We're bidding for a framework tender from a group of public research institutes. They want wafer handling robots for their measuring stations: a small arm that hangs in the station's deck, takes a wafer from a cassette, turns and sets it down in the instrument. They expect to call off 150 a year. The tender scores price, and whether their own technicians can change worn parts, cables above all, with hand tools. So aim at a works cost of €8,000.

The station is fixed. The deck has a 292 mm opening with three M6 threads on a 313.7 mm circle, and 620 mm of room underneath. With the arm drawn in it has to turn inside a 250 mm radius. The seat for the blade may be 125 mm above the deck at most when the lift is down. Their blades need eight M3 on 35.32 mm, eight M4 on 50.8 mm and two 3 mm pins on 25 mm, plus vacuum at -80 kPa. Power is a 230 V socket with 350 W for drives and controls, and there's no space for a separate cabinet.

It needs at least 380 mm of lift, 325 mm of reach from the centre and a full turn plus 60 degrees. The blade has to go out in a straight line and keep its heading, because it enters narrow slots. It carries 1 kg of blade and wafer, lifts at 450 mm/s, turns at 360 deg/s, reaches 1 m/s at its fastest going out, and comes back to within 0.05 mm. The air at the wafer is ISO class 4 and has to stay so. Keep it under 28 kg, so that two people can hang it. The station's stop button and door guard must stop it even if the processor hangs, and the lift must not drop.

**Design reasoning**

## What the station asks of the arm

The arm is loaded most when straight out; I take the 1 kg as centred over the wrist. I estimate the wrist at 0.3 kg, the second link at 0.9 kg and the first at 1.1 kg. The overturning moment on the column is then 9.81 × (1.3 × 0.365 + 0.9 × 0.27 + 1.1 × 0.09) = 8 N m. The lift carries about 9 kg with column, carriage and load, so 88 N. In turning, arm and load make 0.26 kg m², and the motor's rotor seen through its gear brings that to about 0.33.

## Going straight out from a 250 mm circle

| Arm, for 325 mm of reach | What happens | Result |
|---|---|---|
| One slide on a turntable | To bring the wrist back over the centre, its 325 mm beam must sweep more than 250 mm or stick out past the wrist at full reach | fouls the station |
| Two links, motors at elbow and wrist | Links of 164 mm fit, but two more servos ride in the arm | too dear |
| Two links, coupled by belts | One motor; elbow and wrist follow | chosen |

The cost aim settles it: three motors do the work of five. Both links are 184.15 mm. At 82° each side of folded, the wrist reaches 2 × 184.15 × sin 82° = 365 mm. Folded, the arm sweeps 184.15 + 37.5 = 222 mm.

A 76-tooth pulley stands still on the column and drives 38 teeth at the elbow, so the elbow turns twice as far as the shoulder, the other way. A 28-tooth pulley fixed to the first link drives 56 teeth at the wrist. The blade therefore moves on a radius and keeps its heading.

The shoulder's 15 N m peak pulls the first belt with 15 / 0.0363 = 413 N. Both belts are 12 mm AT3 with steel cords. A flanged idler on an eccentric tensions and guides each, so the pulleys need no flanges.

## 432 mm of lift in a short body

A screw inside the column would take the room of the shoulder's leads, and one that pushes from below needs two strokes of height: 2 × 380 = 760 mm, with 620 available. So the screw stands beside the column, and the body is 555 mm deep.

A belt lift would be cheaper, but on a 24-tooth pulley the load asks 88 × 0.0191 = 1.7 N m, and a 200 W servo gives 0.64. A 16 × 10 ball screw asks 88 × 0.010 / 2π = 0.14 N m. I count on 330 N rated, which leaves 240 N for acceleration. The motor's brake holds 1.3 N m.

Two size 15 rails on a milled spine guide the carriage. The screw pulls 60 mm in front of the column's axis, so at rest the guides take 88 × 0.060 + 8 = 13.3 N m in pitch. Over block rows 44 mm apart that is 150 N a block, and about 570 N when the lift accelerates with its rated 330 N.

The spine is aluminium. In steel it would weigh 7.3 kg where it now weighs 2.5, and take the robot from 24 to nearly 29 kg.

## Turning and reaching without play

| Axis | Needs | Has |
|---|---|---|
| Turn | 0.33 kg m² to 360 deg/s | 11 N m rated: 0.19 s |
| Shoulder | about 0.44 kg m² with its motor's rotor, folded, to 220 deg/s | 5 N m rated: 0.34 s |

One 5:1 belt stage on the turn would give 1.6 N m and take about a second. Instead, a 100 W hollow motor drives a strain wave gear on each axis, size 17 at 50:1 and size 14 at 80:1. Both axes share motor, rotor shaft and end cap, which serves the cost. One encoder count on the turn is 365 × 2π / (10,000 × 51) = 0.0045 mm at the wrist.

A crossed roller bearing of 70 × 100 carries the column. The column is a tube of 91 × 84, because the shoulder motor's 83 mm flange has to go inside. Two angular-contact bearings carry the shoulder, and two more each pivot.

The turn is more than 360°, so a fixed stop can't end it. A polyurethane buffer with steel ends floats between a pin on the carriage and one on the column. It takes ½ × 0.33 × 6.28² = 6.5 J.

## Keeping the air clean

A fan in the base draws air down through the 1.5 mm gap round the column. Lip seals keep the grease in the gears. The shoulder's outer one runs on a bare aluminium hub, which it would score; the hub needs a hard-anodised or steel seat, which isn't in the model yet. The links are closed cases, with 0.4 to 0.5 mm gaps round their turning hubs.

## What the main pieces are made of

At 150 a year a die for the links, at some €30,000, would add €200 to each robot of the first year, and the bearing seats would still need machining. So none of our own pieces is moulded or cast.

| Pieces | Material | Process, and what it asks |
|---|---|---|
| Flange, frame plates, spine, shelf, links | aluminium 6061-T6; flange and links anodised | milled; most work from two sides, rounded pockets |
| Column, housings, hubs, output shafts, arm pulleys | aluminium 6061-T6; column and shoulder housing anodised | turned; seats that must align in one chucking |
| Rotor shafts | 42CrMo4 | turned, hardened and ground where seals run |
| Pivot posts, eccentrics, thumbscrews | stainless 303 | turned |
| Cover, panel, lids, brackets | aluminium 5052-H32 | laser-cut, bent or rolled |
| Stop segments, cable tube | stainless 304 | laser-cut; turned |
| Mains hood | ABS V0 | printed |
| Controller, three amplifiers | FR4 | circuit boards |

Motors, gears, bearings, rails, screw, belts, supply, valve and connectors are bought.

## Leads and vacuum through five joints

A cable chain brings the leads to plugs on the carriage. From there the shoulder's leads pass through the hollow turning motor and lie in a coil of four turns in the column. Unwound by 250°, the coil opens from 62 to about 75 mm, inside the 84 mm bore. Under the coil, a clamp of two screwed halves with a rubber sleeve inside holds the leads to the end of the cable tube; a shrunk sleeve would need a heat gun at every change. Its screws lie 4.5 mm above the rim of the column's foot, where a key reaches them once the column is off.

The vacuum tube runs on through the hollow pivots. The elbow turns 328°. A 38 mm run of tube held at both ends would shear by 2 × 2.86 / 38 = 15% each way, so a rotary union sits in the elbow post.

## Building and repairing it

1. Build both servos, the lift drive, and the spine with its rails.
2. Set spine and lift drive on the base, then lower the carriage and column in.
3. Add panel, boards, chain and head plate. Tighten the ball nut with the carriage down, and then fit the flange.
4. Build the arm from the shoulder out, then wrap the cover round.

The lift belt comes out through a hatch in the base. The chain's leads unplug at the carriage.

## Against the brief

| Target | Verdict |
|---|---|
| 292 mm opening, M6 on 313.7 | met; the fuse cap passes with 1.8 mm, and the stop plug goes in after hanging |
| 620 mm below deck | met, 555 |
| 250 mm folded radius | met, 222 |
| Blade seat 125 mm above deck | met, 110.5 |
| Blade pattern | met: eight M3 on 35.32 mm, eight M4 on 50.8, two 3 mm pin holes on 25 |
| Lift 380, reach 325, turn 420° | met: 432, 365, 500° |
| Straight path, constant heading | met by the tooth counts; the belts' stretch under load to be tested |
| 1 kg payload | to be tested at full reach; a blade whose centre lies ahead of the wrist adds 1 N m of overturning per 100 mm |
| Lift 450 mm/s, wrist 1 m/s | met: 2,700 rpm at the motor, which has its rated power at 2,980; 1.1 m/s when the shoulder, from rest at folded, has its full speed |
| Turn 360 deg/s | to be tested: 3,060 rpm, just above the motor's 2,980 at rated power; the torque left there at 48 V has to be worked out, and if it's short, the motor needs a faster winding |
| 0.05 mm | to be tested |
| ISO class 4 | to be tested, once the shoulder's seal has its hard seat |
| -80 kPa | to be tested with the union |
| 230 V, 350 W, no cabinet | controller inside; in doubt with all axes at rated load and speed: outputs take 237 W, controls 21 W, and strain wave gears at about 70% lose 38 W. That leaves 54 W for the losses of screw, motors, amplifiers and supply, to be worked out and tested; the controller may have to cap the axes' joint power |
| 28 kg | met on an estimate of 24 |
| Stop with a hung processor | missed by turn and shoulder, which coast; lift to be tested: two relays in series cut the power |
| Lift must not drop | met when power fails: brake 1.3 N m against 0.14; missed if the belt between motor and screw tears |
| Worn parts by hand tools | leads to be tested; in doubt for the first arm belt and the union |
| €8,000, 150 a year | not costed: the bid needs quotes for the bought parts and shop times for our own; belt-coupled arm, shared servo parts and no moulds serve it |

The column's leads need the shoulder drive out and the column off its foot. Crimped on site, they would need a crimping tool as well, so the spares come as a set: plugs on at the top, crimped contacts bare at the bottom, and two new sockets that these click into by hand. The first arm belt and the union need the second link off and the elbow joint taken apart; I'd ask the institutes whether that still scores. Turn and shoulder have no brakes, so with a hung processor they coast, at worst into their buffers. To keep both motors short and hollow, relays must short their windings through resistors as the power is cut; how far the arm then still swings has to be worked out.

Against a torn lift belt, the ball screw needs a spring-applied brake of its own, set as soon as a sensor sees the screw turn without the motor. Its torque and room, and the drop before it grips, have to be worked out.

The model that follows still lacks the relays that short the windings, the ball screw's own brake and the hard seat for the shoulder's seal. Next:

1. Design the lift's second brake in, then cut the belt under full load. This holds up the release.
2. Design the shorting relays in, then stop all three axes from full speed with the processor hung. This holds it up too.
3. Have a technician change the column's leads by hand, with the ready-crimped spares and the screwed clamp. The tender scores cables above all, so the release waits for that as well.

design.py (build123d, millimetres) builds the pieces and their assembly, and ends with product, the parts list, where each made piece names the folder of its shop programs. Its other words: bodies: what moves as one, the first standing still; joins: how the copies of a body hold; joints: a tree, each at 0 in the pose drawn; stops: copies that meet at the end of a range; couples: gears, screws, belts and cables; followers: pushed along until they touch; cables: drawn only; order: each copy with the way it comes from, and how far; show: about six seconds of the product at work; pushed: stays until it is moved on; slings: cloth or cord fast to two bodies; yearly: how many are made in a year; spec: the ratings, loads, sizes and flows of such a product; drives: what moves each axis; tools: tool points with their payload; unit: two parts of one bought reducer or screw. Part 1 of 4:

FILE: design.py
"""Three-axis clean-room wafer robot: lift, theta and a belt-coupled two-link arm, with its controller in the body."""

import math

from build123d import *


def circle(pcd, count, start=0, about=(0, 0)):
    """Points on a bolt circle."""
    turns = [math.radians(start + 360 * k / count) for k in range(count)]
    return [(about[0] + pcd / 2 * math.cos(t), about[1] + pcd / 2 * math.sin(t)) for t in turns]


def grid(xs, ys):
    return [(x, y) for y in ys for x in xs]


def both(half, about=0):
    return (about - half, about + half)


# Threads and fits
PITCH = {2.5: 0.45, 3: 0.5, 4: 0.7, 5: 0.8, 6: 1, 8: 1}
CLEAR = {2.5: 2.9, 3: 3.4, 4: 4.5, 5: 5.5, 6: 6.6}
COUNTERBORE = {2.5: 5, 3: 6.5, 4: 8, 5: 10, 6: 11}
SINK = 2.24  # head of ISO 10642, in diameters
PILOT, GEAR_PILOT = 0.04, 0.01  # comes off every spigot, and off those that centre a strain wave gear
PRESS, PIN_PRESS, RING_PRESS = 0.03, 0.02, 0.01  # in a hub, round a dowel, and at a bearing's ring (m5, N7)
CLAMP_GAP = 0.6  # lets a clamp bear on the bearing's ring alone
FLOAT = 0.5  # end play of a floating bearing
EDGE = 0.3  # lead-in on turned edges
DOWEL, DOWEL_LENGTH, DOWEL_DEPTH, DOWEL_SLOT = 5, 12, 7, 2
CLINCH = {3: (4.2, 6.3, 1.5), 4: (5.4, 7.9, 2)}  # hole, body and height of a clinch nut
PAD_W, PAD_H = 7, 5  # the polyurethane strip that buffers theta and shoulder

STROKE, OVERRUN = 432, 4  # between the limit switches, and on to the buffers, which can give 4.5 more
THETA_TRAVEL = 500
LINK = 184.15
LINK_ANGLE = 13.8  # first link, from +x
UNFOLDED = 19.8  # shoulder angle, from where the links lie over each other
SHOULDER_TRAVEL = 82  # each side of folded

# Flange and cover
FLANGE_D, FLANGE_T, FLANGE_Z, FLANGE_ROUND = 330, 13, 555, 1.5
DECK_PCD, DECK_SINK, DECK_BORE = 313.7, 7, 12.5
DECK_HOLES = circle(DECK_PCD, 3, 90)  # for M6
COLUMN_D, COLUMN_GAP = 91, 1.5
BODY_R, COVER_T, COVER_Z, COVER_TOP = 135, 1.5, 1.5, 554.5
KINK, KINK_R, KINK_FLAT = 25, 3, 2
FLAT_Y = -(BODY_R - KINK_R) * math.cos(math.radians(KINK)) - KINK_FLAT * math.sin(math.radians(KINK)) - KINK_R
FLAT_HALF = (BODY_R - KINK_R) * math.sin(math.radians(KINK)) - KINK_FLAT * math.cos(math.radians(KINK))
SEAM, SLOT_W, SLOT_MOUTH = 8, 5.5, 2
WINDOW_W, WINDOW_Z = 91, (36, 120)
THUMB_X, THUMB_Z = 13.75, (23, 206, 369.5, 538)
THUMBS = grid(both(THUMB_X), THUMB_Z)
THUMB_TURNS = (75, -35, -5, 85, 12, -62, -45, 48)
THUMB_D, THUMB_H, THUMB_SLOT = 15, 10, (1.5, 2)
THUMB_L, THUMB_RELIEF = 10, (3.8, 2)  # M5
COVER_STUD_Z = 150  # earth stud, flush in the back of the cover

# Frame
BASE_T, HEAD_T, PLATE_PLAY, PLATE_CORNER = 10, 8, 0.1, 6
HEAD_Z = FLANGE_Z - HEAD_T
HEAD_BORE, HEAD_NOTCH, FLANGE_RECESS = 126, (22, 128), 6.5  # room for the shelf and its sensor at the top of the stroke
WELL_AT, WELL_D, WELL_DEPTH = (-10, 6), 80, 5  # room for the cables under the theta motor
FLANGE_SCREWS, FLANGE_DOWELS = circle(236, 4, 45), circle(236, 2)
SPINE_Y, SPINE_W, SPINE_T, RIB_H = 92, 104, 16, 1.5
SPINE_CLIPS = grid([-30], (230, 400))
SPINE_SCREWS = grid((-42, 0, 42), [SPINE_Y + SPINE_T / 2])
SPINE_DOWELS = grid(both(18), [SPINE_Y + SPINE_T / 2])
RESISTOR_SIZE, RESISTOR_Z, RESISTOR_EARS = (40, 110, 15), 315, 60  # of the brake chopper
RESISTOR_SCREWS = grid([0], both(RESISTOR_EARS, RESISTOR_Z))
POST_W, POST_WAIST, POST_T, POST_STEPS, POST_ROUND = 107, 64, 10, (135, 515), 8
POST_SCREWS = grid(both(40), [FLAT_Y + POST_T / 2])
POST_WINDOW, POST_WALL = (86, 78), 3.5
FAN_AT, FAN_W, FAN_H = (-45, -66), 60, 15
FAN_SCREWS = grid(both(25, FAN_AT[0]), both(25, FAN_AT[1]))
GRILLE, GRILLE_D = [FAN_AT, *circle(22, 6, 0, FAN_AT), *circle(44, 12, 15, FAN_AT)], 8

# Connector panel; places are (x, z)
SHEET_T, PANEL_T = 2, 1.5
PANEL_SIZE, PANEL_Z, PANEL_PLAY = (94, 96), 78, 1
PANEL_Y = FLAT_Y + POST_WALL
PANEL_SCREWS, WASHER_T = grid(both(20), both(44.5, PANEL_Z)), 0.5  # from behind
INLET_AT, INLET_CUT, INLET_EARS = (-31.5, 60.5), (21, 27.5), 18  # IEC 60320 C14
FUSE_AT, FUSE_CUT, EARTH_AT = (-32, 95), 12.7, (-32, 109.5)
SOCKET_AT, SOCKET_CUT, BARB_AT, BARB_CUT = (-9.5, 108), 6, (-9.5, 91), 5
SWITCH_AT, SWITCH_CUT, SWITCH_EARS = (-9.5, 62), (7.5, 13.5), 16.5
DSUBS, DSUB_CUT, DSUB_EARS = [(7.5, 97.5), (7.5, 58.5)], (10, 18), 12.5  # DE-9
JACKS, JACK_NOSE, JACK_CUT, JACK_HOOK = grid([30], (105, 87, 69)), (16, 14.5), (19.3, 14.7), 0.6  # RJ45 keystone
JACK_SHIFT = (JACK_NOSE[0] - JACK_CUT[0]) / 2 + JACK_HOOK  # its opening is longer on the side of the latch
STOP_AT, STOP_CUT = (30, 50.5), (14.5, 14.5)
INLET_SCREWS = grid([INLET_AT[0]], both(INLET_EARS, INLET_AT[1]))
SWITCH_SCREWS = grid([SWITCH_AT[0]], both(SWITCH_EARS, SWITCH_AT[1]))
DSUB_SCREWS = [(x, z) for x, middle in DSUBS for z in both(DSUB_EARS, middle)]

# Hood over the mains parts of the panel; depths are from the panel's face
HOOD_X, HOOD_Z, HOOD_DEPTH, HOOD_WALL, HOOD_LUG = (-45, -19, -1.5), (36.8, 84.5, 105), 35, 1.6, 7
HOOD_SCREWS = [(-6, 25), (-50.5, 97)]
HOOD_WAYS, HOOD_WAY_D = {"live": (-23, 22), "neutral": (-41, 28), "earth": (-41, 20)}, 3.2  # x and depth

# Supply and filter on the seam post
SUPPLY_SIZE, SUPPLY_Z = (62, 220, 31), 345
SUPPLY_SCREWS = grid(both(22), both(75, SUPPLY_Z))
FILTER_SIZE, FILTER_Z = (34, 44, 24), 172
FILTER_SCREWS = grid(both(23), [FILTER_Z])
TERMINAL_L, FRAME_EARTH, POST_CLIP = 6, (22, 140), (22, 211)
BASE_EARTHS, HEAD_EARTH = [(-3, -100), (30, 120)], (-62, -96)  # the second on the base takes the cover's strap

# Lift guide: size 15 profile rails with short blocks
RAIL_X, RAIL_W, RAIL_H, RAIL_Z, RAIL_L, RAIL_PITCH, RAIL_SINK = 33, 15, 12.5, 11, 535, 60, 5.3
RAIL_HOLES = [RAIL_L / 2 + RAIL_PITCH * k for k in range(-4, 5)]
RAIL_SCREWS = grid(both(RAIL_X), [RAIL_Z + z for z in RAIL_HOLES])
BLOCK_W, BLOCK_L, BLOCK_H, BLOCK_HOLES = 34, 40, 24, 13
BLOCKS = grid(both(RAIL_X), (41, 85))
BLOCK_SCREWS = [(x, z) for middle, z in BLOCKS for x in both(BLOCK_HOLES, middle)]
CARRIAGE_T, CARRIAGE_W, CARRIAGE_Z, CARRIAGE_EARS = 12, 128, (19, 106), (-94, 86)
CARRIAGE_Y = SPINE_Y - BLOCK_H - CARRIAGE_T
DATUM_H, DATUM_PLAY = 3, 0.5  # the left blocks bear on this rib; the right ones find their place on the rail
BUFFERS, BUFFER_D, BUFFER_H = grid(both(76), [CARRIAGE_Y + 8]), 15, 15
EARS_Z = BASE_T + BUFFER_H + OVERRUN, HEAD_Z - BUFFER_H - OVERRUN - STROKE  # the faces that meet the buffers
FLAG_AT, FLAG_D, FLAG_H = (0, 63), 12, 8
LIMIT_REACH = FLAG_D / 2 + 0.5
LIFT_SENSORS = grid([0], (FLAG_AT[1] - LIMIT_REACH, FLAG_AT[1] + 25, FLAG_AT[1] + STROKE + LIMIT_REACH))  # lower limit, home, upper limit
SENSOR_L, SENSOR_GAP = 34, 0.6
SENSOR_TAIL = BLOCK_H - DATUM_H - FLAG_H - SENSOR_GAP - SENSOR_L
SHELF_Z, SHELF_T, SHELF_R, SHELF_BACK_T, EAR_T, EAR_R = 82, 31, 62, 23, 19, 25
BLOCK_SUNK, SHELF_SUNK, FLAG_SUNK = 4.5, 5.5, 5  # counterbores
SHELF_SCREWS = grid(both(57), (88, 99))  # beside the spine, where a driver reaches them
SHELF_DOWELS = grid(both(57), [SHELF_Z - DOWEL / 2])  # the shelf is set down on them

# Lift drive: 16 x 10 ball screw, 60 mm servo, 24-tooth HTD 5M pulleys
SCREW_AT, MOTOR_AT, LEAD = (52, -60), (97, 0), 10
SCREW_END_GAP = 1.2  # between the screw's upper end and the flange
EAR_ANGLE = math.degrees(math.atan2(SCREW_AT[1], SCREW_AT[0]))
BELT_ANGLE = math.degrees(math.atan2(MOTOR_AT[1] - SCREW_AT[1], MOTOR_AT[0] - SCREW_AT[0]))
NUT_D, NUT_L, NUT_FLANGE, NUT_FLATS, NUT_PCD, SPACER_T = 28, 42, (48, 10), 40, 38, 8  # DIN 69051 form B
NUT_SCREWS, SPACER_SCREWS = ([circle(NUT_PCD, 1, angle)[0] for angle in angles] for angles in ((0, 45, 135, 180, 225, 315), both(22.5, 90) + both(22.5, 270)))
BRIDGE_Z, BRIDGE_T, BRIDGE_RIM, BRIDGE_POST_D, BRIDGE_SUNK, TENSION = 26, 8, 8, 12, 3, 4
BRIDGE_TOP = BRIDGE_Z + BRIDGE_T
BRIDGE_POSTS = [(97, 42), (14, -60), (74, -92), (112, -42)]
BRIDGE_DOWELS, BRIDGE_DOWEL_L = [(92, -64), (40, -20)], 30  # they locate the screw's fixed bearing from the base, as the spine's do the rails
NUT_PLAY = 1  # in the shelf's bore and round the spacer's screws: the nut finds its place on the screw before it is tightened
MOTOR_W, MOTOR_L, MOTOR_PILOT, MOTOR_PCD, MOTOR_FLANGE, MOTOR_SHAFT, SCREW_SHAFT = 60, 116, 50, 70, 6.5, 11, 10
MOTOR_SCREWS = circle(MOTOR_PCD, 4, 45, MOTOR_AT)
SUPPORT_D, SUPPORT_PILOT, SUPPORT_H, SUPPORT_CAP_T, SUPPORT_PCD = 56, 36, 12, 4, 46
SUPPORT_SCREWS = circle(SUPPORT_PCD, 4, 45)
LIFT_PULLEY_Z, LIFT_PULLEY_D, LIFT_PULLEY_H, LIFT_HUB, LIFT_BELT = 3, 37, 19, (26, 7), (9, 1.7)
LIFT_SET_Z = LIFT_PULLEY_H - LIFT_HUB[1] / 2
KEYS, KEY_Z, KEY_L = {SCREW_SHAFT: (3, 1.8), MOTOR_SHAFT: (4, 2.5)}, 7, 14  # DIN 6885 A: width, and depth in the shaft
HATCH_OPENING, HATCH_SEAT, HATCH_PLAY = 25, 33, 0.3  # belt and pulleys come out through the base
HATCH_SCREWS = [point for at in (SCREW_AT, MOTOR_AT) for point in circle(2 * HATCH_OPENING + 7, 2, BELT_ANGLE + 90, at)]

# Bearings as bore, outside and width
B7001, B6900, B6804, B6801 = (12, 28, 8), (10, 22, 6), (20, 32, 7), (12, 21, 5)
B71811, B7003, RB7013 = (55, 72, 9), (17, 35, 10), (70, 100, 13)
RB7013_SHOULDERS, RB7013_ROLLERS = (74, 92), 84  # largest on the shaft, smallest in the housing; pitch circle
ROTOR_SEAL, NOSE_SEAL, OUTPUT_SEAL = (20, 28, 4), (17, 25, 4), (60, 70, 5)  # lip seals, likewise

# Servo of theta and shoulder, with heights from the motor housing's top face
HOUSING_D, HOUSING_L, HOUSING_FLANGE, HOUSING_LIP, SEAL_BOSS = 62, 41.5, 9, 1.5, 32
STATOR_D, STATOR_BORE, STATOR_Z = 50, 33, (-33, -11)
ROTOR_D, ROTOR_BORE, ROTOR_Z = 32, 24, (-30, -14)
SHAFT_BORE, SHAFT_NOSE, SHAFT_COLLAR, NOSE_Z, SEAL_LAND = 13.5, 17, 27, (4.5, 18), 16.9
DISC_SEAT, ENCODER_GAP, DISC_Z = 22, 0.5, (-37.5, -34.5)  # the head reads the disc's rim
CAP_T, CAP_SPIGOT, CAP_RIM, CAP_PCD = 10, 2, (36, 1), 56
CAP_SCREWS, CAP_WAYS, CAP_WAY_D = circle(CAP_PCD, 4, 45), circle(42, 2, 90), 5
CAP_BOTTOM = -HOUSING_L - CAP_T
WAVE_H, RING_SEAT = 1, 28  # the wave washer presses the rotor down on its rear bearing, the way that the gear pulls it
FRONT_BEARING_Z, REAR_BEARING_Z = -HOUSING_LIP - WAVE_H - B6804[2], CAP_SPIGOT - HOUSING_L - B6804[2]
STILL_D = 12  # the cable tube and the shoulder post, inside the rotor shaft
GEAR_H, GEAR_FLANGE, GEAR_RING, GEAR_SPIGOT, GEAR_WALL, GEAR_SCREWS = 13, 3, 5, 1, 0.5, 8
SIZE_17 = dict(flange=80, flange_pcd=74, rim=68, ring=59, ring_pcd=52, cup=43.2, ratio=50)  # flat strain wave gears of the hat type
SIZE_14 = dict(flange=70, flange_pcd=64, rim=58, ring=49, ring_pcd=43, cup=35.6, ratio=80)
for gear in (SIZE_17, SIZE_14):
    gear.update(flange_screws=circle(gear["flange_pcd"], GEAR_SCREWS, 22.5), ring_screws=circle(gear["ring_pcd"], GEAR_SCREWS),
                output_screws=circle(gear["ring_pcd"], GEAR_SCREWS, 22.5))
OUTPUT_FLANGE = 5
HALL_D, HALL_L = 4, 20

# Theta
SHELF_TOP = SHELF_Z + SHELF_T
THETA_FLANGE_D, THETA_SCREWS = 104, circle(94, 6)
THETA_SHAFT_BORE, THETA_SKIRT, THETA_SCREW_SEAT = 20, 1.5, 11.5
THETA_RING, THETA_RING_SCREWS = (92, 122, 7), circle(110, 8, 22.5)
THETA_RING_RELIEFS = 0.4, 0.2  # under the ledge and under the rim, which the screws draw down onto the shelf; the ledge then rises 0.2
LEDGE_D, LEDGE_Z, SEGMENT_ARC, SEGMENT_PLAY, THETA_PAD_ARC = 77, 1.3, 10, 0.3, 80  # the buffer takes 6.5 J with 760 N, in 23 deg
THETA_PIN, STOP_ANGLE, THETA_STOP_Z, FOOT_PIN_Z = 4, 270, 3.5, 4.3  # the foot's pin passes 1 over the ledge
RING_PIN_L, RING_PIN_TIP, FOOT_PIN_L, FOOT_PIN_TIP = 18, 42.2, 14, 41.3  # lengths, and the radii of their tips
MAGNET, MAGNET_Z, THETA_HALL_ANGLE = (4, 3), 1.5, 210  # the magnet passes its sensor once, in the middle of the travel
THETA_HALL_Z = SHELF_Z + GEAR_H + MAGNET_Z
TURN_SENSOR_ANGLE, TURN_SENSOR_L = STOP_ANGLE - 10, 15  # the leading stop segment covers it from 248 deg up to the stop, and stays until theta is back below 0
FOOT_D, FOOT_H, FOOT_FLOOR, FOOT_SPIGOT, FOOT_ROOM, FOOT_BORE = 75, 10.5, 8, 14, 68, 14
COLUMN_Z, COLUMN_TOP, COLUMN_BORE, COLUMN_SEAT = SHELF_TOP + FOOT_H, 560, 84, 85  # with the lift down, its top lies inside the flange
COLUMN_SCREW_Z, COLUMN_SCREW_ANGLES = (130.5, 546), range(30, 360, 60)
COLUMN_DRAW = 0.1  # the countersinks lie so much nearer the column's middle than the threads, and draw foot and housing onto its ends
TUBE_COLLAR, TUBE_TOP, SLEEVE_GRIP = (16, 2), 142, 8  # so high, a key reaches the lead clamp's screws over the foot's rim
LEAD_CLAMP_SIZE, LEAD_CLAMP_SCREW = (28, 16), 10

# Socket plate on the shelf, where the chain's leads plug in; places are (-y, z), theta's first
SOCKET_PLATE_SIZE, SOCKET_PLATE_AT, SOCKET_PLATE_SCREWS = (40, 60), (-20, 68), grid((-10, -30), [91])
PHASE_CUT, SIGNAL_CUT, SOCKET_ENDS = (7.2, 8), (22.2, 8), (-10, 13)  # 4 and 14 ways at 3.0 pitch; the backs of socket and plug, from the plate's face
PHASE_SOCKETS, SIGNAL_SOCKETS, CARRIAGE_BARB = grid((-9, -21), [71]), grid([-20], (59, 47)), (-32.5, 71)

# Shoulder
SHOULDER_Z, SHOULDER_BORE, SHOULDER_MOUTH = 537, 66, 7
SHOULDER_H = GEAR_H + OUTPUT_FLANGE + 2 * B71811[2]
SHOULDER_TOP, COLLAR_TOP = SHOULDER_Z + SHOULDER_H, 579  # the housing's collar stands on the column, and carries its outside on
SHOULDER_FLANGE_D, SHOULDER_SCREWS = 83, circle(77.5, 6)
HALL_ANGLE, HALL_SUNK = 15, 13
SHOULDER_HALL = circle(76.5, 1, HALL_ANGLE)
STRIP_W, STRIP_T, STRIP_ARC = 4, 1.5, 90  # the sensor is on over one half of the travel, and switches where the arm is folded
STRIP_START = HALL_ANGLE - LINK_ANGLE - UNFOLDED
SHOULDER_SHAFT_D, SHOULDER_SHAFT_BORE, SHOULDER_SKIRT, SHOULDER_SCREW_SEAT = 60, 22, 3.5, 15.5
SHOULDER_RING, SHOULDER_RING_SKIRT, SHOULDER_RING_SUNK, SHOULDER_RING_SCREWS = (67, 84.6, 6), 1.4, 3, circle(78, 6)
LUG_BORE, LUG_H, LUG_ARC, LUG_ANGLE = 72, 6.5, 24, 180 + LINK_ANGLE + UNFOLDED  # on the ring; it runs in a groove under the upper link
STOP_GROOVE_R, STOP_GROOVE_W, STOP_GROOVE_DEPTH = 39, 9, 6
STOP_BEYOND, SHOULDER_PAD_ARC = 2, 40  # so far beyond the travel the lug meets a buffer, which takes 2 J with 600 N
STOP_GROOVE_ARC = LUG_ARC + 2 * (SHOULDER_TRAVEL + STOP_BEYOND + SHOULDER_PAD_ARC)
HUB_PILOT, SPIGOT_H = 30, 3
POST_AF, CLAMP_SIZE, CLAMP_T, CLAMP_SLIT, CLAMP_CROSS = 10, (54, 22), 10, 2, 10  # the post's hexagon, and the slit clamp that holds it
CLAMP_SCREWS, CLAMP_Z = [(-21, 0), *grid([20], both(6))], SHOULDER_Z + CAP_BOTTOM - CLAMP_T
PLUG_BRACKET_W, PLUG_BRACKET_LEGS, PLUG_BRACKET_HOLES = 44, (38, 48), 7
PLUG_BRACKET_AXIS, TUBE_WAY = CLAMP_SIZE[0] / 2 + SHEET_T, 6  # the vacuum tube passes it in a bush, on the column's axis
COLUMN_PHASES = (-14, PLUG_BRACKET_AXIS)  # the motor has a socket of its own, apart from the signals
COLUMN_PLUG_X, COLUMN_PLUG_EARS, COLUMN_PLUG_CUT, COLUMN_PLUG_H = 13, 16.65, (10, 26.5), 40  # DA-15
PLUG_BRACKET_Z = CLAMP_Z + CLAMP_T - 1 - PLUG_BRACKET_LEGS[1]

# Arm
UPPER_Z, UPPER_H, SHOULDER_W, LINK_W = 580, 34, 95, 75
FORE_Z, FORE_H, RIM_H, RIM_X = 621.5, 29, 33.5, LINK - 10
NECK_Z, NECK_D, NECK_T, DISC_D, DISC_T = 656.5, 65.5, 4.5, 82.5, 4.5
LINK_EDGE = 0.6
WALL, FLOOR, UPPER_PAD, FORE_PAD, PAD_X, LID_SCREW_INSET = 6, 4, 8, 8.5, 40, 3.7
LID_SPLIT, LID_PLAY = LINK - 45, 0.3  # each lid ends short of the next link; a small one stays round the hub
HUB_GAP, NECK_SKIRT = 0.4, (62, 3.5)  # narrow gaps with a turn in them close the links at their hubs
DISC_BORE, NECK_BORE, WRIST_PCD, WRIST_SCREW_ANGLE = 18, 30, 42.5, 22.5
WRIST_SCREWS = circle(WRIST_PCD, 4, WRIST_SCREW_ANGLE)
HEADING_SLOT, HEADING_SEAT = 3, (6.2, 2)  # the disc turns 4 deg each way; it is set with its pin holes along the folded arm
BLADE_M3, BLADE_M4, BLADE_PINS = circle(35.32, 8), circle(50.8, 8), circle(25, 2, 90)  # blade face

# Inside the links: pivots and AT3 belts with steel cords
SHOULDER_TEETH, ELBOW_TEETH, POST_TEETH, WRIST_TEETH = 76, 38, 28, 56
TOOTH_PITCH, PITCH_LINE, GROOVE_DEPTH, GROOVE_W, TEETH_H = 3, 0.2, 1, (1.6, 2.45), 13
PULLEY_D = {n: round(n * TOOTH_PITCH / math.pi - 2 * PITCH_LINE, 2) for n in (SHOULDER_TEETH, ELBOW_TEETH, POST_TEETH, WRIST_TEETH)}
WRIST_PHASE = 2.9  # of the wrist pulley's teeth: the straight strand is then 62 pitches from groove to groove
BELT_W, BELT_T, BELT_PLAY = 12, 0.8, 0.5  # the back; 1.9 over the teeth
IDLER_BORE, IDLER_D, IDLER_FLANGE, THROW = 12, 28, (31, 1), 3  # its flanges guide the belt
IDLER_H = TEETH_H + 2 * IDLER_FLANGE[1]
ECCENTRIC_D, ECCENTRIC_H, ECCENTRIC_AF, FLATS_H = 15, 4, 10, 2.5
UPPER_TEETH_Z, FORE_TEETH_Z = (z + FLOOR + ECCENTRIC_H + IDLER_FLANGE[1] for z in (UPPER_Z, FORE_Z))
UPPER_IDLER, FORE_IDLER = (LINK / 2, -15), (LINK / 2, 12)  # they take up belts of 549 and 501
PULLEY_RECESS, PULLEY_SCREW_Z = 18, (600, 638.5)
PIVOT_FOOT, PIVOT_SUNK, PIVOT_NECK, PIVOT_BORE, PIVOT_MOUTH, PIVOT_SLOT = (38, 5), 1, 20, 6, (14, 8), (5, 7)
PIVOT_SCREWS, CAP_TOP_SCREWS = circle(28, 4, 45), circle(12, 3, 60)
PULLEY_PINS, PULLEY_PIN, PULLEY_PIN_SUNK = circle(12, 3), 2.5, 5
ELBOW_D, ELBOW_RIM, ELBOW_NOSE, ELBOW_NOSE_H, ELBOW_SCREWS, RING_RELIEF = 54, 58, 40, 6, circle(47, 6, 30), 30
ELBOW_SPIGOT, ELBOW_PULLEY_SCREWS = (33, 1), circle(27, 6)
ELBOW_SPRING, ELBOW_RECESS = (29.5, 34.5), ELBOW_NOSE_H + WAVE_H  # a wave washer holds the outer rings on the hub's shoulder, whatever their width
ELBOW_POST_Z, WRIST_POST_Z = UPPER_Z + FLOOR - PIVOT_SUNK, FORE_Z + FLOOR - PIVOT_SUNK
ELBOW_BEARING_Z = FORE_Z + ELBOW_NOSE_H - 2 * B7003[2]
WRIST_BEARING_Z, WRIST_HUB_D, WRIST_CAP_T = FORE_Z + RIM_H - 2 * B7003[2], 50, 3.5
SHOULDER_POST_TOP, ELBOW_POST_TOP, WRIST_POST_TOP = 597, 634, 655.8
TUBE_D, TUBE_CLIP = 4, (112, 11)

# Rotary vacuum union in the elbow post, and the clamp by which the forearm turns its rotor
UNION_Z, UNION_M, UNION_PITCH, UNION_THREAD = 607, 10, 1, 7  # the face that its collar seats on, and its M10x1
UNION_D, UNION_L, UNION_COLLAR, UNION_HEX = 8.5, 13, (12, 1), (7, 2.5)
UNION_BORE, UNION_SPINDLE, UNION_ROTOR, UNION_GAP, UNION_BARB = 1.6, 3, (5, 1), 0.3, (2.6, 3.3, 5)  # the barbs take tube of 4 x 2.5
UNION_ENDS = -UNION_COLLAR[1] - UNION_HEX[1], UNION_L + UNION_GAP + UNION_ROTOR[1]  # the faces that the tubes are pushed up to
UNION_WAY, UNION_TAPPED, UNION_DRILLED, UNION_POINT = 12.5, UNION_THREAD + 2, UNION_L + 1.5, 140  # in the post; the way passes a box spanner
P_CLIP_BORE, P_CLIP_T, P_CLIP_W, P_CLIP_REACH = TUBE_D - 0.2, 1, 7, 7
PILLAR_X, PILLAR_AF, PILLAR_H, PILLAR_THREAD = 25, 5.5, 14, 6
TUBE_CREST = 14  # so far from the elbow's axis the tube dips from under the lid to its clamp
P_CLIP_ANGLE = math.degrees(math.asin(P_CLIP_REACH / PILLAR_X))  # its loop points at the elbow's axis

# Electronics tray, with places as (-y, z)
TRAY_X, TRAY_Y, TRAY_RIM, TRAY_FOOT, TRAY_FOOT_W, BEND_R = -98, (-48, 72), 14, 20, 84, 2
TRAY_SCREWS = grid([TRAY_X + 12], both(34))
BOARD_T, BOARD_LIFT, BOARD_W, BOARD_RIM = 1.6, 6, 84, 4
CONTROLLER_H, CONTROLLER_Z, AMPLIFIER_H, AMPLIFIER_Z = 232, 132, 92, (298, 394, 490)
CONTROLLER_HOLES = grid(both(BOARD_W / 2 - BOARD_RIM), both(CONTROLLER_H / 2 - BOARD_RIM) + both(45))
AMPLIFIER_HOLES = grid(both(BOARD_W / 2 - BOARD_RIM), both(AMPLIFIER_H / 2 - BOARD_RIM))
STANDOFFS = [(x, y + CONTROLLER_Z) for x, y in CONTROLLER_HOLES] + [(x, y + z) for z in AMPLIFIER_Z for x, y in AMPLIFIER_HOLES]
# Plugs along the boards' edges: the edge (1 is the front one) and the height above the board's middle
AMPLIFIER_PLUGS = {"motor": (1, -16), "power": (-1, -20), "control": (-1, 22)}
CONTROLLER_PLUGS = {
    "supply": (1, 101), "stop": (1, 79), "pendant": (1, 59), "brake": (1, 32), "serial": (1, 18), "ethernet": (1, -1), "encoder 3": (1, -19), "encoder 2": (1, -33),
    "encoder 1": (1, -56), "bus": (1, -68), "home": (1, -80), "vacuum": (1, -93), "fan": (1, -103), "power 3": (-1, 101), "power 2": (-1, 88), "power 1": (-1, 75),
    "chopper": (-1, 59), "control 3": (-1, 6), "control 2": (-1, -12), "control 1": (-1, -30), "limits": (-1, -58)}
PEGS = {  # of the large plugs: diameter, x, y
    **dict.fromkeys(("supply", "power"), (3, 33.35, [0])), **dict.fromkeys(("motor", "chopper"), (3, 35.35, [0])), "ethernet": (3.25, 31.05, both(5.7))}
VALVE_AT, GAUGE_AT, VALVE_HOLES, VALVE_SIZE, GAUGE_SIZE = (26, 137), (26, 188), 10, (16, 36, 26), (12, 30, 22)
VALVE_SCREWS = [(x, z) for x, middle in (VALVE_AT, GAUGE_AT) for z in both(VALVE_HOLES, middle)]

# Cable chain
CHAIN_X, CHAIN_W, CHAIN_H, CHAIN_R, CHAIN_WALL, CHAIN_END_L = -82, 24, 15, 28, 2, 24
CHAIN_Y = (CARRIAGE_Y - CHAIN_H / 2 - 2 * CHAIN_R, CARRIAGE_Y - CHAIN_H / 2)  # fixed leg, moving leg
CHAIN_Z, CHAIN_LOOP_Z = (280, 64), 286  # where the links begin, and the middle of the bend
CHAIN_HOLES, CHAIN_FLOOR = 5, 3
CHAIN_SCREWS = grid([CHAIN_X], both(CHAIN_HOLES, CHAIN_Z[1] - CHAIN_END_L / 2))
BRACKET_H, BRACKET_LEG = 24, 26
BRACKET_Z = CHAIN_Z[0] - CHAIN_END_L / 2
BRACKET_Y = CHAIN_Y[0] - CHAIN_H / 2
BRACKET_SCREWS = grid([18 - BRACKET_Y], both(6, BRACKET_Z))

ON, UNDER = (Align.CENTER, Align.CENTER, Align.MIN), (Align.CENTER, Align.CENTER, Align.MAX)


# Features that many pieces share


def above(points, z):
    """Places on a face that looks up."""
    return [Pos(x, y, z) for x, y in points]


def below(points, z):
    """Places on a face that looks down."""
    return [Pos(x, y, z) * Rot(180, 0, 0) for x, y in points]


def radial(angles, r, z):
    """Places on a cylinder, looking outward."""
    return [Rot(0, 0, a) * Pos(r, 0, z) * Rot(0, 90, 0) for a in angles]


def facing_front(y):
    """An upright plate: its x and y are the robot's x and z, and it looks toward -y."""
    return Pos(0, y, 0) * Rot(90, 0, 0)


def moved(points, to):
    return [(x + to[0], y + to[1]) for x, y in points]


def drilled(places, d, depth):
    with Locations(*places):
        Cylinder(d / 2, depth, align=UNDER, mode=Mode.SUBTRACT)


def tapped(places, m, depth):
    """A blind thread, with its core hole three pitches deeper."""
    drilled(places, m, depth)
    drilled(places, m - PITCH[m], depth + 3 * PITCH[m])


def reamed(places, depth, d=DOWEL):
    """A blind hole for a dowel, with its core hole a little deeper."""
    drilled(places, d, depth)
    drilled(places, round(d - 0.2, 1), depth + 0.5)


def hole_and_slot(places, depth):
    """For two dowels in a line along x: the first locates the piece, and the second only keeps it from turning."""
    hole, slot = places
    reamed([hole], depth)
    with BuildSketch() as outline:
        SlotCenterToCenter(DOWEL_SLOT, DOWEL + PILOT)
    extrude(slot * outline.sketch, -depth, mode=Mode.SUBTRACT)


def bored(place, d, depth):
    """A milled bore with a lead-in."""
    drilled(place, d, depth)
    with Locations(*place):
        Cone(d / 2 - 1, d / 2 + EDGE, 1 + EDGE, align=UNDER, mode=Mode.SUBTRACT)


def counterbored(places, m, depth, through, d=None):
    drilled(places, CLEAR[m], through)
    drilled(places, d or COUNTERBORE[m], depth)


def sunk(places, d, depth, mouth):
    """A drilled hole with a 90 degree countersink."""
    places = [place * Pos(0, 0, 0.5) for place in places]  # the tool starts clear of a curved face
    drilled(places, d, depth + 0.5)
    with Locations(*places):
        Cone(d / 2 - 0.2, mouth / 2 + 0.5, (mouth - d) / 2 + 0.7, align=UNDER, mode=Mode.SUBTRACT)


def countersunk(places, m, through):
    sunk(places, CLEAR[m], through, SINK * m)


def turned(*outline, edge=EDGE):
    """Revolves an outline of (diameter, z) about Z and chamfers its outside corners; a third number is that corner's own chamfer."""
    corners = [Vector(p[0] / 2, p[1]) for p in outline]
    around = list(zip(corners[-1:] + corners, corners, corners[1:] + corners[:1]))
    way = sum(b.cross(c).Z for _, b, c in around)
    points = []
    for (a, b, c), given in zip(around, outline):
        size, come, go = given[2] if len(given) > 2 else edge, (b - a).normalized(), (c - b).normalized()
        outside = b.X > 0 and size > 0 and come.cross(go).Z * math.copysign(1, way) > 0.99
        points += [b - come * size, b + go * size] if outside else [b]
    with BuildSketch(Plane.XZ) as section:
        Polygon(*[(p.X, p.Y) for p in points], align=None)
    revolve(section.sketch, Axis.Z)


def ring(bore, d, z0, z1, edge=EDGE):
    turned((bore, z0), (d, z0), (d, z1), (bore, z1), edge=edge)


def wrap(*wheels):
    """The face inside a taut line that runs anticlockwise round wheels (x, y, r); a negative r presses it in from outside."""
    ends = []
    for (x0, y0, r0), (x1, y1, r1) in zip(wheels, wheels[1:] + wheels[:1]):
        out = math.atan2(y1 - y0, x1 - x0) - math.acos((r0 - r1) / math.hypot(x1 - x0, y1 - y0))
        ends.append((out, (x0 + r0 * math.cos(out), y0 + r0 * math.sin(out)), (x1 + r1 * math.cos(out), y1 + r1 * math.sin(out))))
    with BuildSketch() as face:
        with BuildLine():
            for (x, y, r), (come, _, start), (go, end, onward) in zip(wheels, ends[-1:] + ends, ends):
                middle = come + ((go - come) % math.tau if r > 0 else -((come - go) % math.tau)) / 2
                ThreePointArc(start, (x + r * math.cos(middle), y + r * math.sin(middle)), end)
                Line(end, onward)
        make_face()
    return face.sketch


def sector(inside, outside, arc, middle=0, corner=0):
    """So many degrees of the ring between two radii."""
    with BuildSketch() as face:
        with BuildLine():
            inner = CenterArc((0, 0), inside, middle - arc / 2, arc)
            outer = CenterArc((0, 0), outside, middle - arc / 2, arc)
            for end in (0, 1):
                Line(inner @ end, outer @ end)
        make_face()
        if corner:
            fillet(face.vertices(), corner)
    return face.sketch


def slab(sketch, z0, z1, mode=Mode.ADD):
    extrude(Pos(0, 0, z0) * sketch, z1 - z0, dir=(0, 0, 1), mode=mode)


def block(size, z0, z1, at=(0, 0), corner=0, mode=Mode.ADD):
    with BuildSketch() as outline:
        with Locations(at):
            RectangleRounded(*size, corner) if corner else Rectangle(*size)
    slab(outline.sketch, z0, z1, mode)


def stud(d, z0, z1, at=(0, 0), mode=Mode.ADD):
    with Locations((*at, z0)):
        Cylinder(d / 2, z1 - z0, align=ON, mode=mode)


def hexagon(af, z0, z1, mode=Mode.ADD):
    with BuildSketch() as outline:
        RegularPolygon(af / 2, 6, major_radius=False)
    slab(outline.sketch, z0, z1, mode)


def groove(teeth):
    """The corners of one tooth gap of an AT3 pulley, on the x axis."""
    tip, (floor, mouth) = PULLEY_D[teeth] / 2, GROOVE_W
    side = [(tip - GROOVE_DEPTH, floor / 2), (math.sqrt(tip**2 - mouth**2 / 4), mouth / 2)]
    return [(x, -y) for x, y in reversed(side)] + side


def grooves(teeth, z):
    """All its gaps, from height z up."""
    with BuildSketch() as gaps:
        with PolarLocations(0, teeth):
            Polygon(*groove(teeth), (PULLEY_D[teeth] / 2 + 1, 0), align=None)
    slab(gaps.sketch, z, z + TEETH_H, Mode.SUBTRACT)


# Outside of the body


def head_opening():
    width, pcd = HEAD_NOTCH
    with BuildSketch() as opening:
        Circle(HEAD_BORE / 2)
        with Locations(circle(pcd, 1, TURN_SENSOR_ANGLE)):
            Circle(width / 2)
    return opening.sketch


def make_flange():
    with BuildPart() as flange:
        Cylinder(FLANGE_D / 2, FLANGE_T, align=ON)
        fillet(flange.edges().sort_by(Axis.Z)[-1], FLANGE_ROUND)
        bored(above([(0, 0)], FLANGE_T), COLUMN_D + 2 * COLUMN_GAP, FLANGE_T)
        counterbored(above(DECK_HOLES, FLANGE_T), 6, DECK_SINK, FLANGE_T, DECK_BORE)
        slab(head_opening(), 0, FLANGE_RECESS, Mode.SUBTRACT)
        tapped(below(FLANGE_SCREWS, 0), 5, 7.5)
        hole_and_slot(below(FLANGE_DOWELS, 0), DOWEL_DEPTH)
    return flange.part


def cover_outline(out):
    """The closed line of the cover's section, so far outside its inner face."""
    turn, r, small = math.radians(KINK), BODY_R + out, KINK_R + out
    centre = Vector(FLAT_HALF, FLAT_Y + KINK_R)
    bend = [centre + Vector(math.sin(t), -math.cos(t)) * small for t in (0, turn / 2, turn)]
    roll = Vector(math.sin(turn), -math.cos(turn)) * r
    with BuildSketch() as outline:
        with BuildLine():
            for side in both(1):
                flat, middle, slope, start = [(side * p.X, p.Y) for p in (*bend, roll)]
                ThreePointArc(flat, middle, slope)
                Line(slope, start)
            Line((-FLAT_HALF, bend[0].Y), bend[0])
            ThreePointArc(roll, (0, r), (-roll.X, roll.Y))
        make_face()
    return outline.sketch


def seam_outline():
    """What is cut out of the cover's flat: the seam, the window and the open slots, as (x, z)."""
    with BuildSketch() as seam:
        with Locations((0, FLANGE_Z / 2)):
            Rectangle(SEAM, FLANGE_Z + 20)
        with Locations(*grid([0], THUMB_Z)):
            SlotCenterToCenter(2 * THUMB_X, SLOT_W)
        fillet([v for v in seam.vertices() if abs(abs(v.X) - SEAM / 2) < 0.01 and 0 < v.Y < FLANGE_Z], SLOT_MOUTH)
        with Locations((0, sum(WINDOW_Z) / 2)):
            Rectangle(WINDOW_W, WINDOW_Z[1] - WINDOW_Z[0])
    return seam.sketch


def make_cover():
    with BuildPart() as cover:
        slab(cover_outline(COVER_T), COVER_Z, COVER_TOP)
        slab(cover_outline(0), COVER_Z, COVER_TOP, Mode.SUBTRACT)
        extrude(facing_front(FLAT_Y + 1) * seam_outline(), COVER_T + 2, dir=(0, -1, 0), mode=Mode.SUBTRACT)
        drilled(radial([90], BODY_R + COVER_T, COVER_STUD_Z), 4, COVER_T + 1)
    return cover.part


def make_thumbscrew():
    neck, relief = THUMB_RELIEF
    with BuildPart() as screw:
        turned((0, -THUMB_L), (5, -THUMB_L, 0.6), (5, -relief, 0), (neck, -relief), (neck, 0), (THUMB_D, 0, 0.6), (THUMB_D, THUMB_H, 0.8), (0, THUMB_H))
        block((THUMB_D + 2, THUMB_SLOT[0]), THUMB_H - THUMB_SLOT[1], THUMB_H, mode=Mode.SUBTRACT)
    return screw.part


def panel_outline():
    with BuildSketch() as panel:
        with Locations((0, PANEL_Z)):
            RectangleRounded(*PANEL_SIZE, 4)
        for places, size, corner in (([INLET_AT], INLET_CUT, 2), ([SWITCH_AT], SWITCH_CUT, 0.5), (DSUBS, DSUB_CUT, 2.5), (moved(JACKS, (JACK_SHIFT, 0)), JACK_CUT, 0.3), ([STOP_AT], STOP_CUT, 0.3)):
            with Locations(*places):
                RectangleRounded(*size, corner, mode=Mode.SUBTRACT)
        for places, d in (([FUSE_AT], FUSE_CUT), ([EARTH_AT], CLEAR[4]), ([SOCKET_AT], SOCKET_CUT), ([BARB_AT], BARB_CUT), (DSUB_SCREWS + PANEL_SCREWS, CLEAR[3])):
            with Locations(*places):
                Circle(d / 2, mode=Mode.SUBTRACT)
    return panel.sketch


def make_panel():
    with BuildPart() as panel:
        slab(panel_outline(), -PANEL_T, 0)
        sunk(above(INLET_SCREWS + SWITCH_SCREWS, 0), 3.2, PANEL_T, SINK * 2.5)
    return panel.part


def make_mains_hood():
    # It lies on the back of the panel, and its lugs on the seam post
    (left, step, right), (low, middle, high) = HOOD_X, HOOD_Z
    with BuildSketch() as outside:
        Polygon((left, low), (right, low), (right, middle), (step, middle), (step, high), (left, high), align=None)
        fillet(outside.vertices(), 2)
    with BuildSketch() as inside:
        offset(outside.sketch, -HOOD_WALL)
    with BuildSketch() as lugs:
        for (x, z), root in zip(HOOD_SCREWS, ((HOOD_SCREWS[0][0], low), (left, HOOD_SCREWS[1][1]))):
            SlotCenterPoint(((x + root[0]) / 2, (z + root[1]) / 2), (x, z), HOOD_LUG)
    with BuildPart() as hood:
        slab(outside.sketch, -HOOD_DEPTH, -PANEL_T)
        slab(lugs.sketch, -HOOD_DEPTH, POST_WALL - POST_T)
        slab(inside.sketch, HOOD_WALL - HOOD_DEPTH, 0, Mode.SUBTRACT)
        drilled(below(HOOD_SCREWS, -HOOD_DEPTH), CLEAR[3], HOOD_DEPTH)
        drilled([Pos(x, high, -depth) * Rot(-90, 0, 0) for x, depth in HOOD_WAYS.values()], HOOD_WAY_D, HOOD_WALL + 0.5)
    return hood.part


# Frame


def plate_outline():
    with BuildSketch() as plate:
        Circle(BODY_R - PLATE_PLAY)
        with Locations((0, FLAT_Y + PLATE_PLAY)):
            Rectangle(2 * BODY_R, BODY_R, align=(Align.CENTER, Align.MAX), mode=Mode.SUBTRACT)
        fillet([v for v in plate.vertices() if v.Y < FLAT_Y + 1], PLATE_CORNER)
    return plate.sketch


def hatch_outline(r):
    return wrap((*SCREW_AT, r), (*MOTOR_AT, r))


def make_belt_hatch():
    with BuildPart() as hatch:
        slab(hatch_outline(HATCH_SEAT - HATCH_PLAY), 0, SHEET_T)
        countersunk(below(HATCH_SCREWS, 0), 3, SHEET_T)
    return hatch.part


def make_base():
    with BuildPart() as base:
        slab(plate_outline(), 0, BASE_T)
        slab(hatch_outline(HATCH_OPENING), 0, BASE_T, Mode.SUBTRACT)
        slab(hatch_outline(HATCH_SEAT), 0, SHEET_T, Mode.SUBTRACT)
        drilled(above(HATCH_SCREWS, BASE_T), 3, BASE_T)
        drilled(above([WELL_AT], BASE_T), WELL_D, WELL_DEPTH)
        countersunk(below(TRAY_SCREWS, 0), 4, BASE_T)
        countersunk(below(SPINE_SCREWS, 0), 6, BASE_T)
        countersunk(below(POST_SCREWS, 0), 5, BASE_T)
        hole_and_slot(above(SPINE_DOWELS, BASE_T), DOWEL_DEPTH)
        reamed(above(BRIDGE_DOWELS, BASE_T), DOWEL_LENGTH / 2, DOWEL - PIN_PRESS)
        drilled(above(BRIDGE_POSTS, BASE_T), 5, BASE_T)
        drilled(above(BUFFERS + BASE_EARTHS + FAN_SCREWS, BASE_T), 4, BASE_T)
        drilled(above(GRILLE, BASE_T), GRILLE_D, BASE_T)
    return base.part

def make_head_plate():
    with BuildPart() as head:
        slab(plate_outline(), 0, HEAD_T)
        slab(head_opening(), 0, HEAD_T, Mode.SUBTRACT)
        bored(below([SCREW_AT], 0), B6900[1], HEAD_T)  # it comes down over the screw's floating bearing
        countersunk(above(SPINE_SCREWS, HEAD_T), 6, HEAD_T)
        countersunk(above(POST_SCREWS, HEAD_T), 5, HEAD_T)
        hole_and_slot(above(SPINE_DOWELS, HEAD_T), HEAD_T)
        drilled(above(FLANGE_DOWELS, HEAD_T), DOWEL - PIN_PRESS, HEAD_T)
        drilled(above(FLANGE_SCREWS, HEAD_T), CLEAR[5], HEAD_T)
        countersunk(above(TRAY_SCREWS, HEAD_T), 4, HEAD_T)
        drilled(above([*BUFFERS, HEAD_EARTH], HEAD_T), 4, HEAD_T)
    return head.part


def in_both_ends(points, depth):
    """Places in the lower and upper end of an upright plate, so deep behind its face."""
    return [Pos(x, z, -depth) * Rot(turn, 0, 0) for z, turn in ((BASE_T, 90), (HEAD_Z, -90)) for x, _ in points]


def make_spine():
    length, middle = HEAD_Z - BASE_T, (0, (HEAD_Z + BASE_T) / 2)
    with BuildPart() as spine:
        block((SPINE_W, length), -SPINE_T, 0, middle)
        block((2 * RAIL_X - RAIL_W, length), 0, RIB_H, middle)  # its flanks are the rails' datum edges
        drilled(above(RAIL_SCREWS, 0), 4, SPINE_T)
        drilled(above(LIFT_SENSORS, RIB_H), 8, SPINE_T + RIB_H)  # M8 x 1
        drilled(above(RESISTOR_SCREWS, RIB_H), 4, SPINE_T + RIB_H)
        tapped(in_both_ends(SPINE_SCREWS, SPINE_T / 2), 6, 14)
        reamed(in_both_ends(SPINE_DOWELS, SPINE_T / 2), DOWEL_LENGTH / 2, DOWEL - PIN_PRESS)
    return spine.part


def make_seam_post():
    with BuildPart() as post:
        with BuildSketch(Plane.XY.offset(-POST_T)) as outline:
            with Locations((0, (HEAD_Z + BASE_T) / 2)):
                Rectangle(POST_W, HEAD_Z - BASE_T)
            with Locations(*grid(both((POST_WAIST + POST_W) / 2), [sum(POST_STEPS) / 2])):
                RectangleRounded(POST_W, POST_STEPS[1] - POST_STEPS[0], POST_ROUND, mode=Mode.SUBTRACT)
            with Locations((0, PANEL_Z)):
                RectangleRounded(*POST_WINDOW, 3.5, mode=Mode.SUBTRACT)
        extrude(amount=POST_T)
        block([size + PANEL_PLAY for size in PANEL_SIZE], -POST_T, -POST_WALL, (0, PANEL_Z), 4.5, Mode.SUBTRACT)
        drilled(above(THUMBS, 0), 5, POST_T)
        drilled(above(PANEL_SCREWS + FILTER_SCREWS + HOOD_SCREWS, 0), 3, POST_T)
        drilled(above([FRAME_EARTH], 0), 4, POST_T)
        countersunk(above(SUPPLY_SCREWS, 0), 4, POST_T)
        tapped(in_both_ends(POST_SCREWS, POST_T / 2), 5, 13.5)
    return post.part


def channel(width, points, x0, x1, turn=0):
    """Sheet bent along an open line of (u, v), which lies inside its bends; u is y, v is z, and it runs along x, until it is turned about z."""
    with BuildSketch(Plane.YZ.rotated((0, 0, turn)).offset(x0)) as section:
        with BuildLine():
            FilletPolyline(*points, radius=BEND_R)
            offset(amount=width, side=Side.RIGHT)
        make_face()
    extrude(section.sketch, x1 - x0)


def tray_holes():
    """Round holes in the tray's web, by diameter."""
    return {CLINCH[3][0]: STANDOFFS, CLEAR[3]: VALVE_SCREWS + BRACKET_SCREWS}


def tray_nuts():
    """Places on the inside of the tray's feet."""
    return [Pos(-y, z, TRAY_X - x) * Rot(turn, 0, 0) for z, turn in ((BASE_T + SHEET_T, -90), (HEAD_Z - SHEET_T, 90)) for x, y in TRAY_SCREWS]


def make_tray():
    """A pan: its rims and feet are folded away from the boards."""
    low, high, front, back = BASE_T + SHEET_T, HEAD_Z - SHEET_T, TRAY_Y[0] + SHEET_T, TRAY_Y[1] - SHEET_T
    with BuildPart() as tray:
        channel(SHEET_T, [(high, -TRAY_FOOT), (high, -SHEET_T), (low, -SHEET_T), (low, -TRAY_FOOT)], -TRAY_FOOT_W / 2, TRAY_FOOT_W / 2)
        channel(SHEET_T, [(back, -TRAY_RIM), (back, -SHEET_T), (front, -SHEET_T), (front, -TRAY_RIM)], low + BEND_R + 1, high - BEND_R - 1, turn=90)
        for d, places in tray_holes().items():
            drilled(above(places, 0), d, SHEET_T)
        drilled(tray_nuts(), CLINCH[4][0], SHEET_T)
    return tray.part


def bracket_nuts():
    """Places on the inside of the chain bracket: two for the tray, two for the chain."""
    return (above([(z - BRACKET_Z, y + BRACKET_Y) for y, z in BRACKET_SCREWS], SHEET_T)
            + [Pos(x, SHEET_T, CHAIN_X - TRAY_X - SHEET_T) * Rot(-90, 0, 0) for x in both(CHAIN_HOLES)])


def make_chain_bracket():
    """Its origin is the outside corner: the leg along y lies on the tray, the one along z carries the chain."""
    with BuildPart() as bracket:
        channel(SHEET_T, [(SHEET_T, BRACKET_LEG), (SHEET_T, SHEET_T), (BRACKET_LEG, SHEET_T)], -BRACKET_H / 2, BRACKET_H / 2)
        drilled(bracket_nuts(), CLINCH[3][0], SHEET_T)
    return bracket.part


def make_board(height, holes, plugs):
    with BuildPart() as board:
        block((BOARD_W, height), 0, BOARD_T)
        drilled(above(holes, BOARD_T), 3.2, BOARD_T)
        for name, (side, y) in plugs.items():
            d, x, across = PEGS.get(name.split()[0], (0, 0, ()))
            for off in across:
                drilled(above([(side * x, y + off)], BOARD_T), d, BOARD_T)
    return board.part


def make_controller():
    return make_board(CONTROLLER_H, CONTROLLER_HOLES, CONTROLLER_PLUGS)


def make_amplifier():
    return make_board(AMPLIFIER_H, AMPLIFIER_HOLES, AMPLIFIER_PLUGS)


# Lift


def make_lift_bridge():
    rim = [BRIDGE_POSTS[0], MOTOR_SCREWS[1], *BRIDGE_POSTS[1:], MOTOR_SCREWS[3], MOTOR_SCREWS[0]]
    with BuildPart() as bridge:
        wheels = [(x, y, BRIDGE_RIM) for x, y in rim]
        wheels.insert(3, (*SCREW_AT, SUPPORT_D / 2 + 4))
        slab(wrap(*wheels), 0, BRIDGE_T)
        with BuildSketch():  # the motor slides along the belt
            with Locations(MOTOR_AT):
                SlotCenterToCenter(TENSION, MOTOR_PILOT + 0.2, rotation=BELT_ANGLE)
            with Locations(*MOTOR_SCREWS):
                SlotCenterToCenter(TENSION, CLEAR[4], rotation=BELT_ANGLE)
        extrude(amount=BRIDGE_T, mode=Mode.SUBTRACT)
        bored(above([SCREW_AT], BRIDGE_T), SUPPORT_PILOT, BRIDGE_T)
        drilled(above(moved(SUPPORT_SCREWS, SCREW_AT), BRIDGE_T), 4, BRIDGE_T)
        counterbored(above(BRIDGE_POSTS, BRIDGE_T), 5, BRIDGE_SUNK, BRIDGE_T)
        drilled(above(BRIDGE_DOWELS, BRIDGE_T), DOWEL, BRIDGE_T)
    return bridge.part


def make_bridge_post():
    with BuildPart() as post:
        ring(CLEAR[5], BRIDGE_POST_D, 0, BRIDGE_Z - BASE_T)
    return post.part


def make_screw_support():
    seat, top, pilot = SUPPORT_H - 2 * B7001[2], SUPPORT_H - CLAMP_GAP, SUPPORT_PILOT - PILOT
    with BuildPart() as support:
        turned((24, seat - 2), (pilot, seat - 2), (pilot, 0), (SUPPORT_D, 0), (SUPPORT_D, top), (B7001[1], top), (B7001[1], seat), (24, seat))
        drilled(above(SUPPORT_SCREWS, top), CLEAR[4], top)
    return support.part


def make_support_cap():
    """Steel, since its screws draw it across the gap onto the outer rings; they take 2 N m."""
    with BuildPart() as cap:
        ring(24, SUPPORT_D, 0, SUPPORT_CAP_T)
        countersunk(above(SUPPORT_SCREWS, SUPPORT_CAP_T), 4, SUPPORT_CAP_T)
    return cap.part


def make_nut_spacer():
    with BuildPart() as spacer:
        ring(NUT_D + 0.2, NUT_FLANGE[0], 0, SPACER_T)
        drilled(above(NUT_SCREWS + SPACER_SCREWS, SPACER_T), 5, SPACER_T)
    return spacer.part


def make_carriage_plate():
    (left, right), (low, high), rib = CARRIAGE_EARS, CARRIAGE_Z, RAIL_X - BLOCK_W / 2
    with BuildPart() as plate:
        with BuildSketch(Plane.XY.offset(-CARRIAGE_T)) as outline:
            with Locations((0, (low + high) / 2)):
                Rectangle(CARRIAGE_W, high - low)
            with Locations((left, EARS_Z[0])):
                Rectangle(right - left, EARS_Z[1] - EARS_Z[0], align=Align.MIN)
            fillet([v for v in outline.vertices() if abs(abs(v.X) - CARRIAGE_W / 2) < 0.01 and low + 1 < v.Y < high - 1], 4.5)
        extrude(amount=CARRIAGE_T)
        block((2 * rib - DATUM_PLAY, high - low), -CARRIAGE_T - DATUM_H, -CARRIAGE_T, (-DATUM_PLAY / 2, (low + high) / 2))
        counterbored(above(BLOCK_SCREWS, 0), 4, BLOCK_SUNK, CARRIAGE_T)
        counterbored(below(SHELF_SCREWS, -CARRIAGE_T), 5, SHELF_SUNK, CARRIAGE_T)
        reamed(above(SHELF_DOWELS, 0), DOWEL_LENGTH / 2, DOWEL - PIN_PRESS)
        drilled(above([FLAG_AT], 0), 4, CARRIAGE_T + DATUM_H)
        drilled(above(CHAIN_SCREWS, 0), 3, CARRIAGE_T)
    return plate.part


def make_sensor_flag():
    with BuildPart() as flag:
        turned((CLEAR[4], 0), (FLAG_D, 0), (FLAG_D, FLAG_H), (COUNTERBORE[4], FLAG_H), (COUNTERBORE[4], FLAG_H - FLAG_SUNK), (CLEAR[4], FLAG_H - FLAG_SUNK, 0))
    return flag.part


def shelf_outline(back=False, ear=False):
    with BuildSketch() as shelf:
        Circle(SHELF_R)
        if back:
            Rectangle(2 * SHELF_R, SHELF_R, align=(Align.CENTER, Align.MIN))
        with Locations((0, CARRIAGE_Y)):
            Rectangle(3 * SHELF_R, SHELF_R, align=(Align.CENTER, Align.MIN), mode=Mode.SUBTRACT)
        if ear:
            SlotCenterPoint((SCREW_AT[0] / 2, SCREW_AT[1] / 2), SCREW_AT, 2 * EAR_R)
            fillet([v for v in shelf.vertices() if v.Y < -1 and abs(math.hypot(v.X, v.Y) - SHELF_R) < 0.01], 10)
    return shelf.sketch


def spacer_holes():
    """Places on the shelf's ear."""
    return [Pos(*SCREW_AT) * Rot(0, 0, EAR_ANGLE) * place for place in above(SPACER_SCREWS, EAR_T)]


def make_shelf():
    in_back = [Pos(x, CARRIAGE_Y, z - SHELF_Z) * Rot(-90, 0, 0) for x, z in SHELF_SCREWS]
    in_side = [Pos(-SHELF_R, -x, z - SHELF_Z) * Rot(0, -90, 0) for x, z in SOCKET_PLATE_SCREWS]
    with BuildPart() as shelf:
        slab(shelf_outline(back=True, ear=True), 0, EAR_T)
        slab(shelf_outline(back=True), EAR_T, SHELF_BACK_T)
        slab(shelf_outline(), SHELF_BACK_T, SHELF_T)
        bored(below([(0, 0)], 0), SIZE_17["flange"], SHELF_T)
        bored(above([(0, 0)], SHELF_T), RB7013[1], RB7013[2])
        drilled(above([(0, 0)], SHELF_T), RB7013_SHOULDERS[1], RB7013[2] + CLAMP_GAP)
        bored(below([SCREW_AT], 0), NUT_D + NUT_PLAY, EAR_T)
        drilled(spacer_holes(), 5 + NUT_PLAY, EAR_T)
        tapped(above(THETA_RING_SCREWS, SHELF_T), 4, 8.5)
        tapped(below(THETA_SCREWS, 0), 4, 10.5)
        tapped(in_back, 5, 11)
        tapped(in_side, 4, 9)
        drilled(radial([THETA_HALL_ANGLE], SHELF_R, THETA_HALL_Z - SHELF_Z), HALL_D + 0.1, HALL_L)
    return shelf.part


def make_socket_plate():
    with BuildPart() as plate:
        block(SOCKET_PLATE_SIZE, -SHEET_T, 0, SOCKET_PLATE_AT, 3)
        for places, cut in ((PHASE_SOCKETS, PHASE_CUT), (SIGNAL_SOCKETS, SIGNAL_CUT)):
            for at in places:
                block(cut, -SHEET_T, 0, at, 0.3, Mode.SUBTRACT)
        drilled(above([CARRIAGE_BARB], 0), BARB_CUT, SHEET_T)
        drilled(above(SOCKET_PLATE_SCREWS, 0), CLEAR[4], SHEET_T)
    return plate.part


# Servos of theta and shoulder


def motor_housing(gear, flange, screws, m):
    """The flexspline's rim sits round the spigot on top, with its diaphragm clear above it; stator, washer and bearing go in from below."""
    spigot, (shaft, seal, width), lip = gear["rim"] - GEAR_PILOT, ROTOR_SEAL, ROTOR_SEAL[0] + 6
    turned(
        (STATOR_D, -HOUSING_L), (HOUSING_D, -HOUSING_L), (HOUSING_D, -HOUSING_FLANGE), (flange, -HOUSING_FLANGE), (flange, 0), (spigot, 0), (spigot, GEAR_SPIGOT),
        (SEAL_BOSS, GEAR_SPIGOT), (SEAL_BOSS, width), (seal, width), (seal, 0), (lip, 0), (lip, -HOUSING_LIP), (B6804[1], -HOUSING_LIP),
        (B6804[1], FRONT_BEARING_Z), (STATOR_D - 4, FRONT_BEARING_Z), (STATOR_D - 4, STATOR_Z[1]), (STATOR_D, STATOR_Z[1]))
    drilled(above(screws, 0), CLEAR[m], HOUSING_FLANGE)
    tapped(above(gear["flange_screws"], 0), 3, 6)
    tapped(below(CAP_SCREWS, -HOUSING_L), 3, 8)


def make_theta_motor_housing():
    with BuildPart() as housing:
        motor_housing(SIZE_17, THETA_FLANGE_D, THETA_SCREWS, 4)
    return housing.part


def make_shoulder_motor_housing():
    with BuildPart() as housing:
        motor_housing(SIZE_14, SHOULDER_FLANGE_D, SHOULDER_SCREWS, 3)
        drilled(above(SHOULDER_HALL, 0), HALL_D + 0.5, HOUSING_FLANGE)
    return housing.part
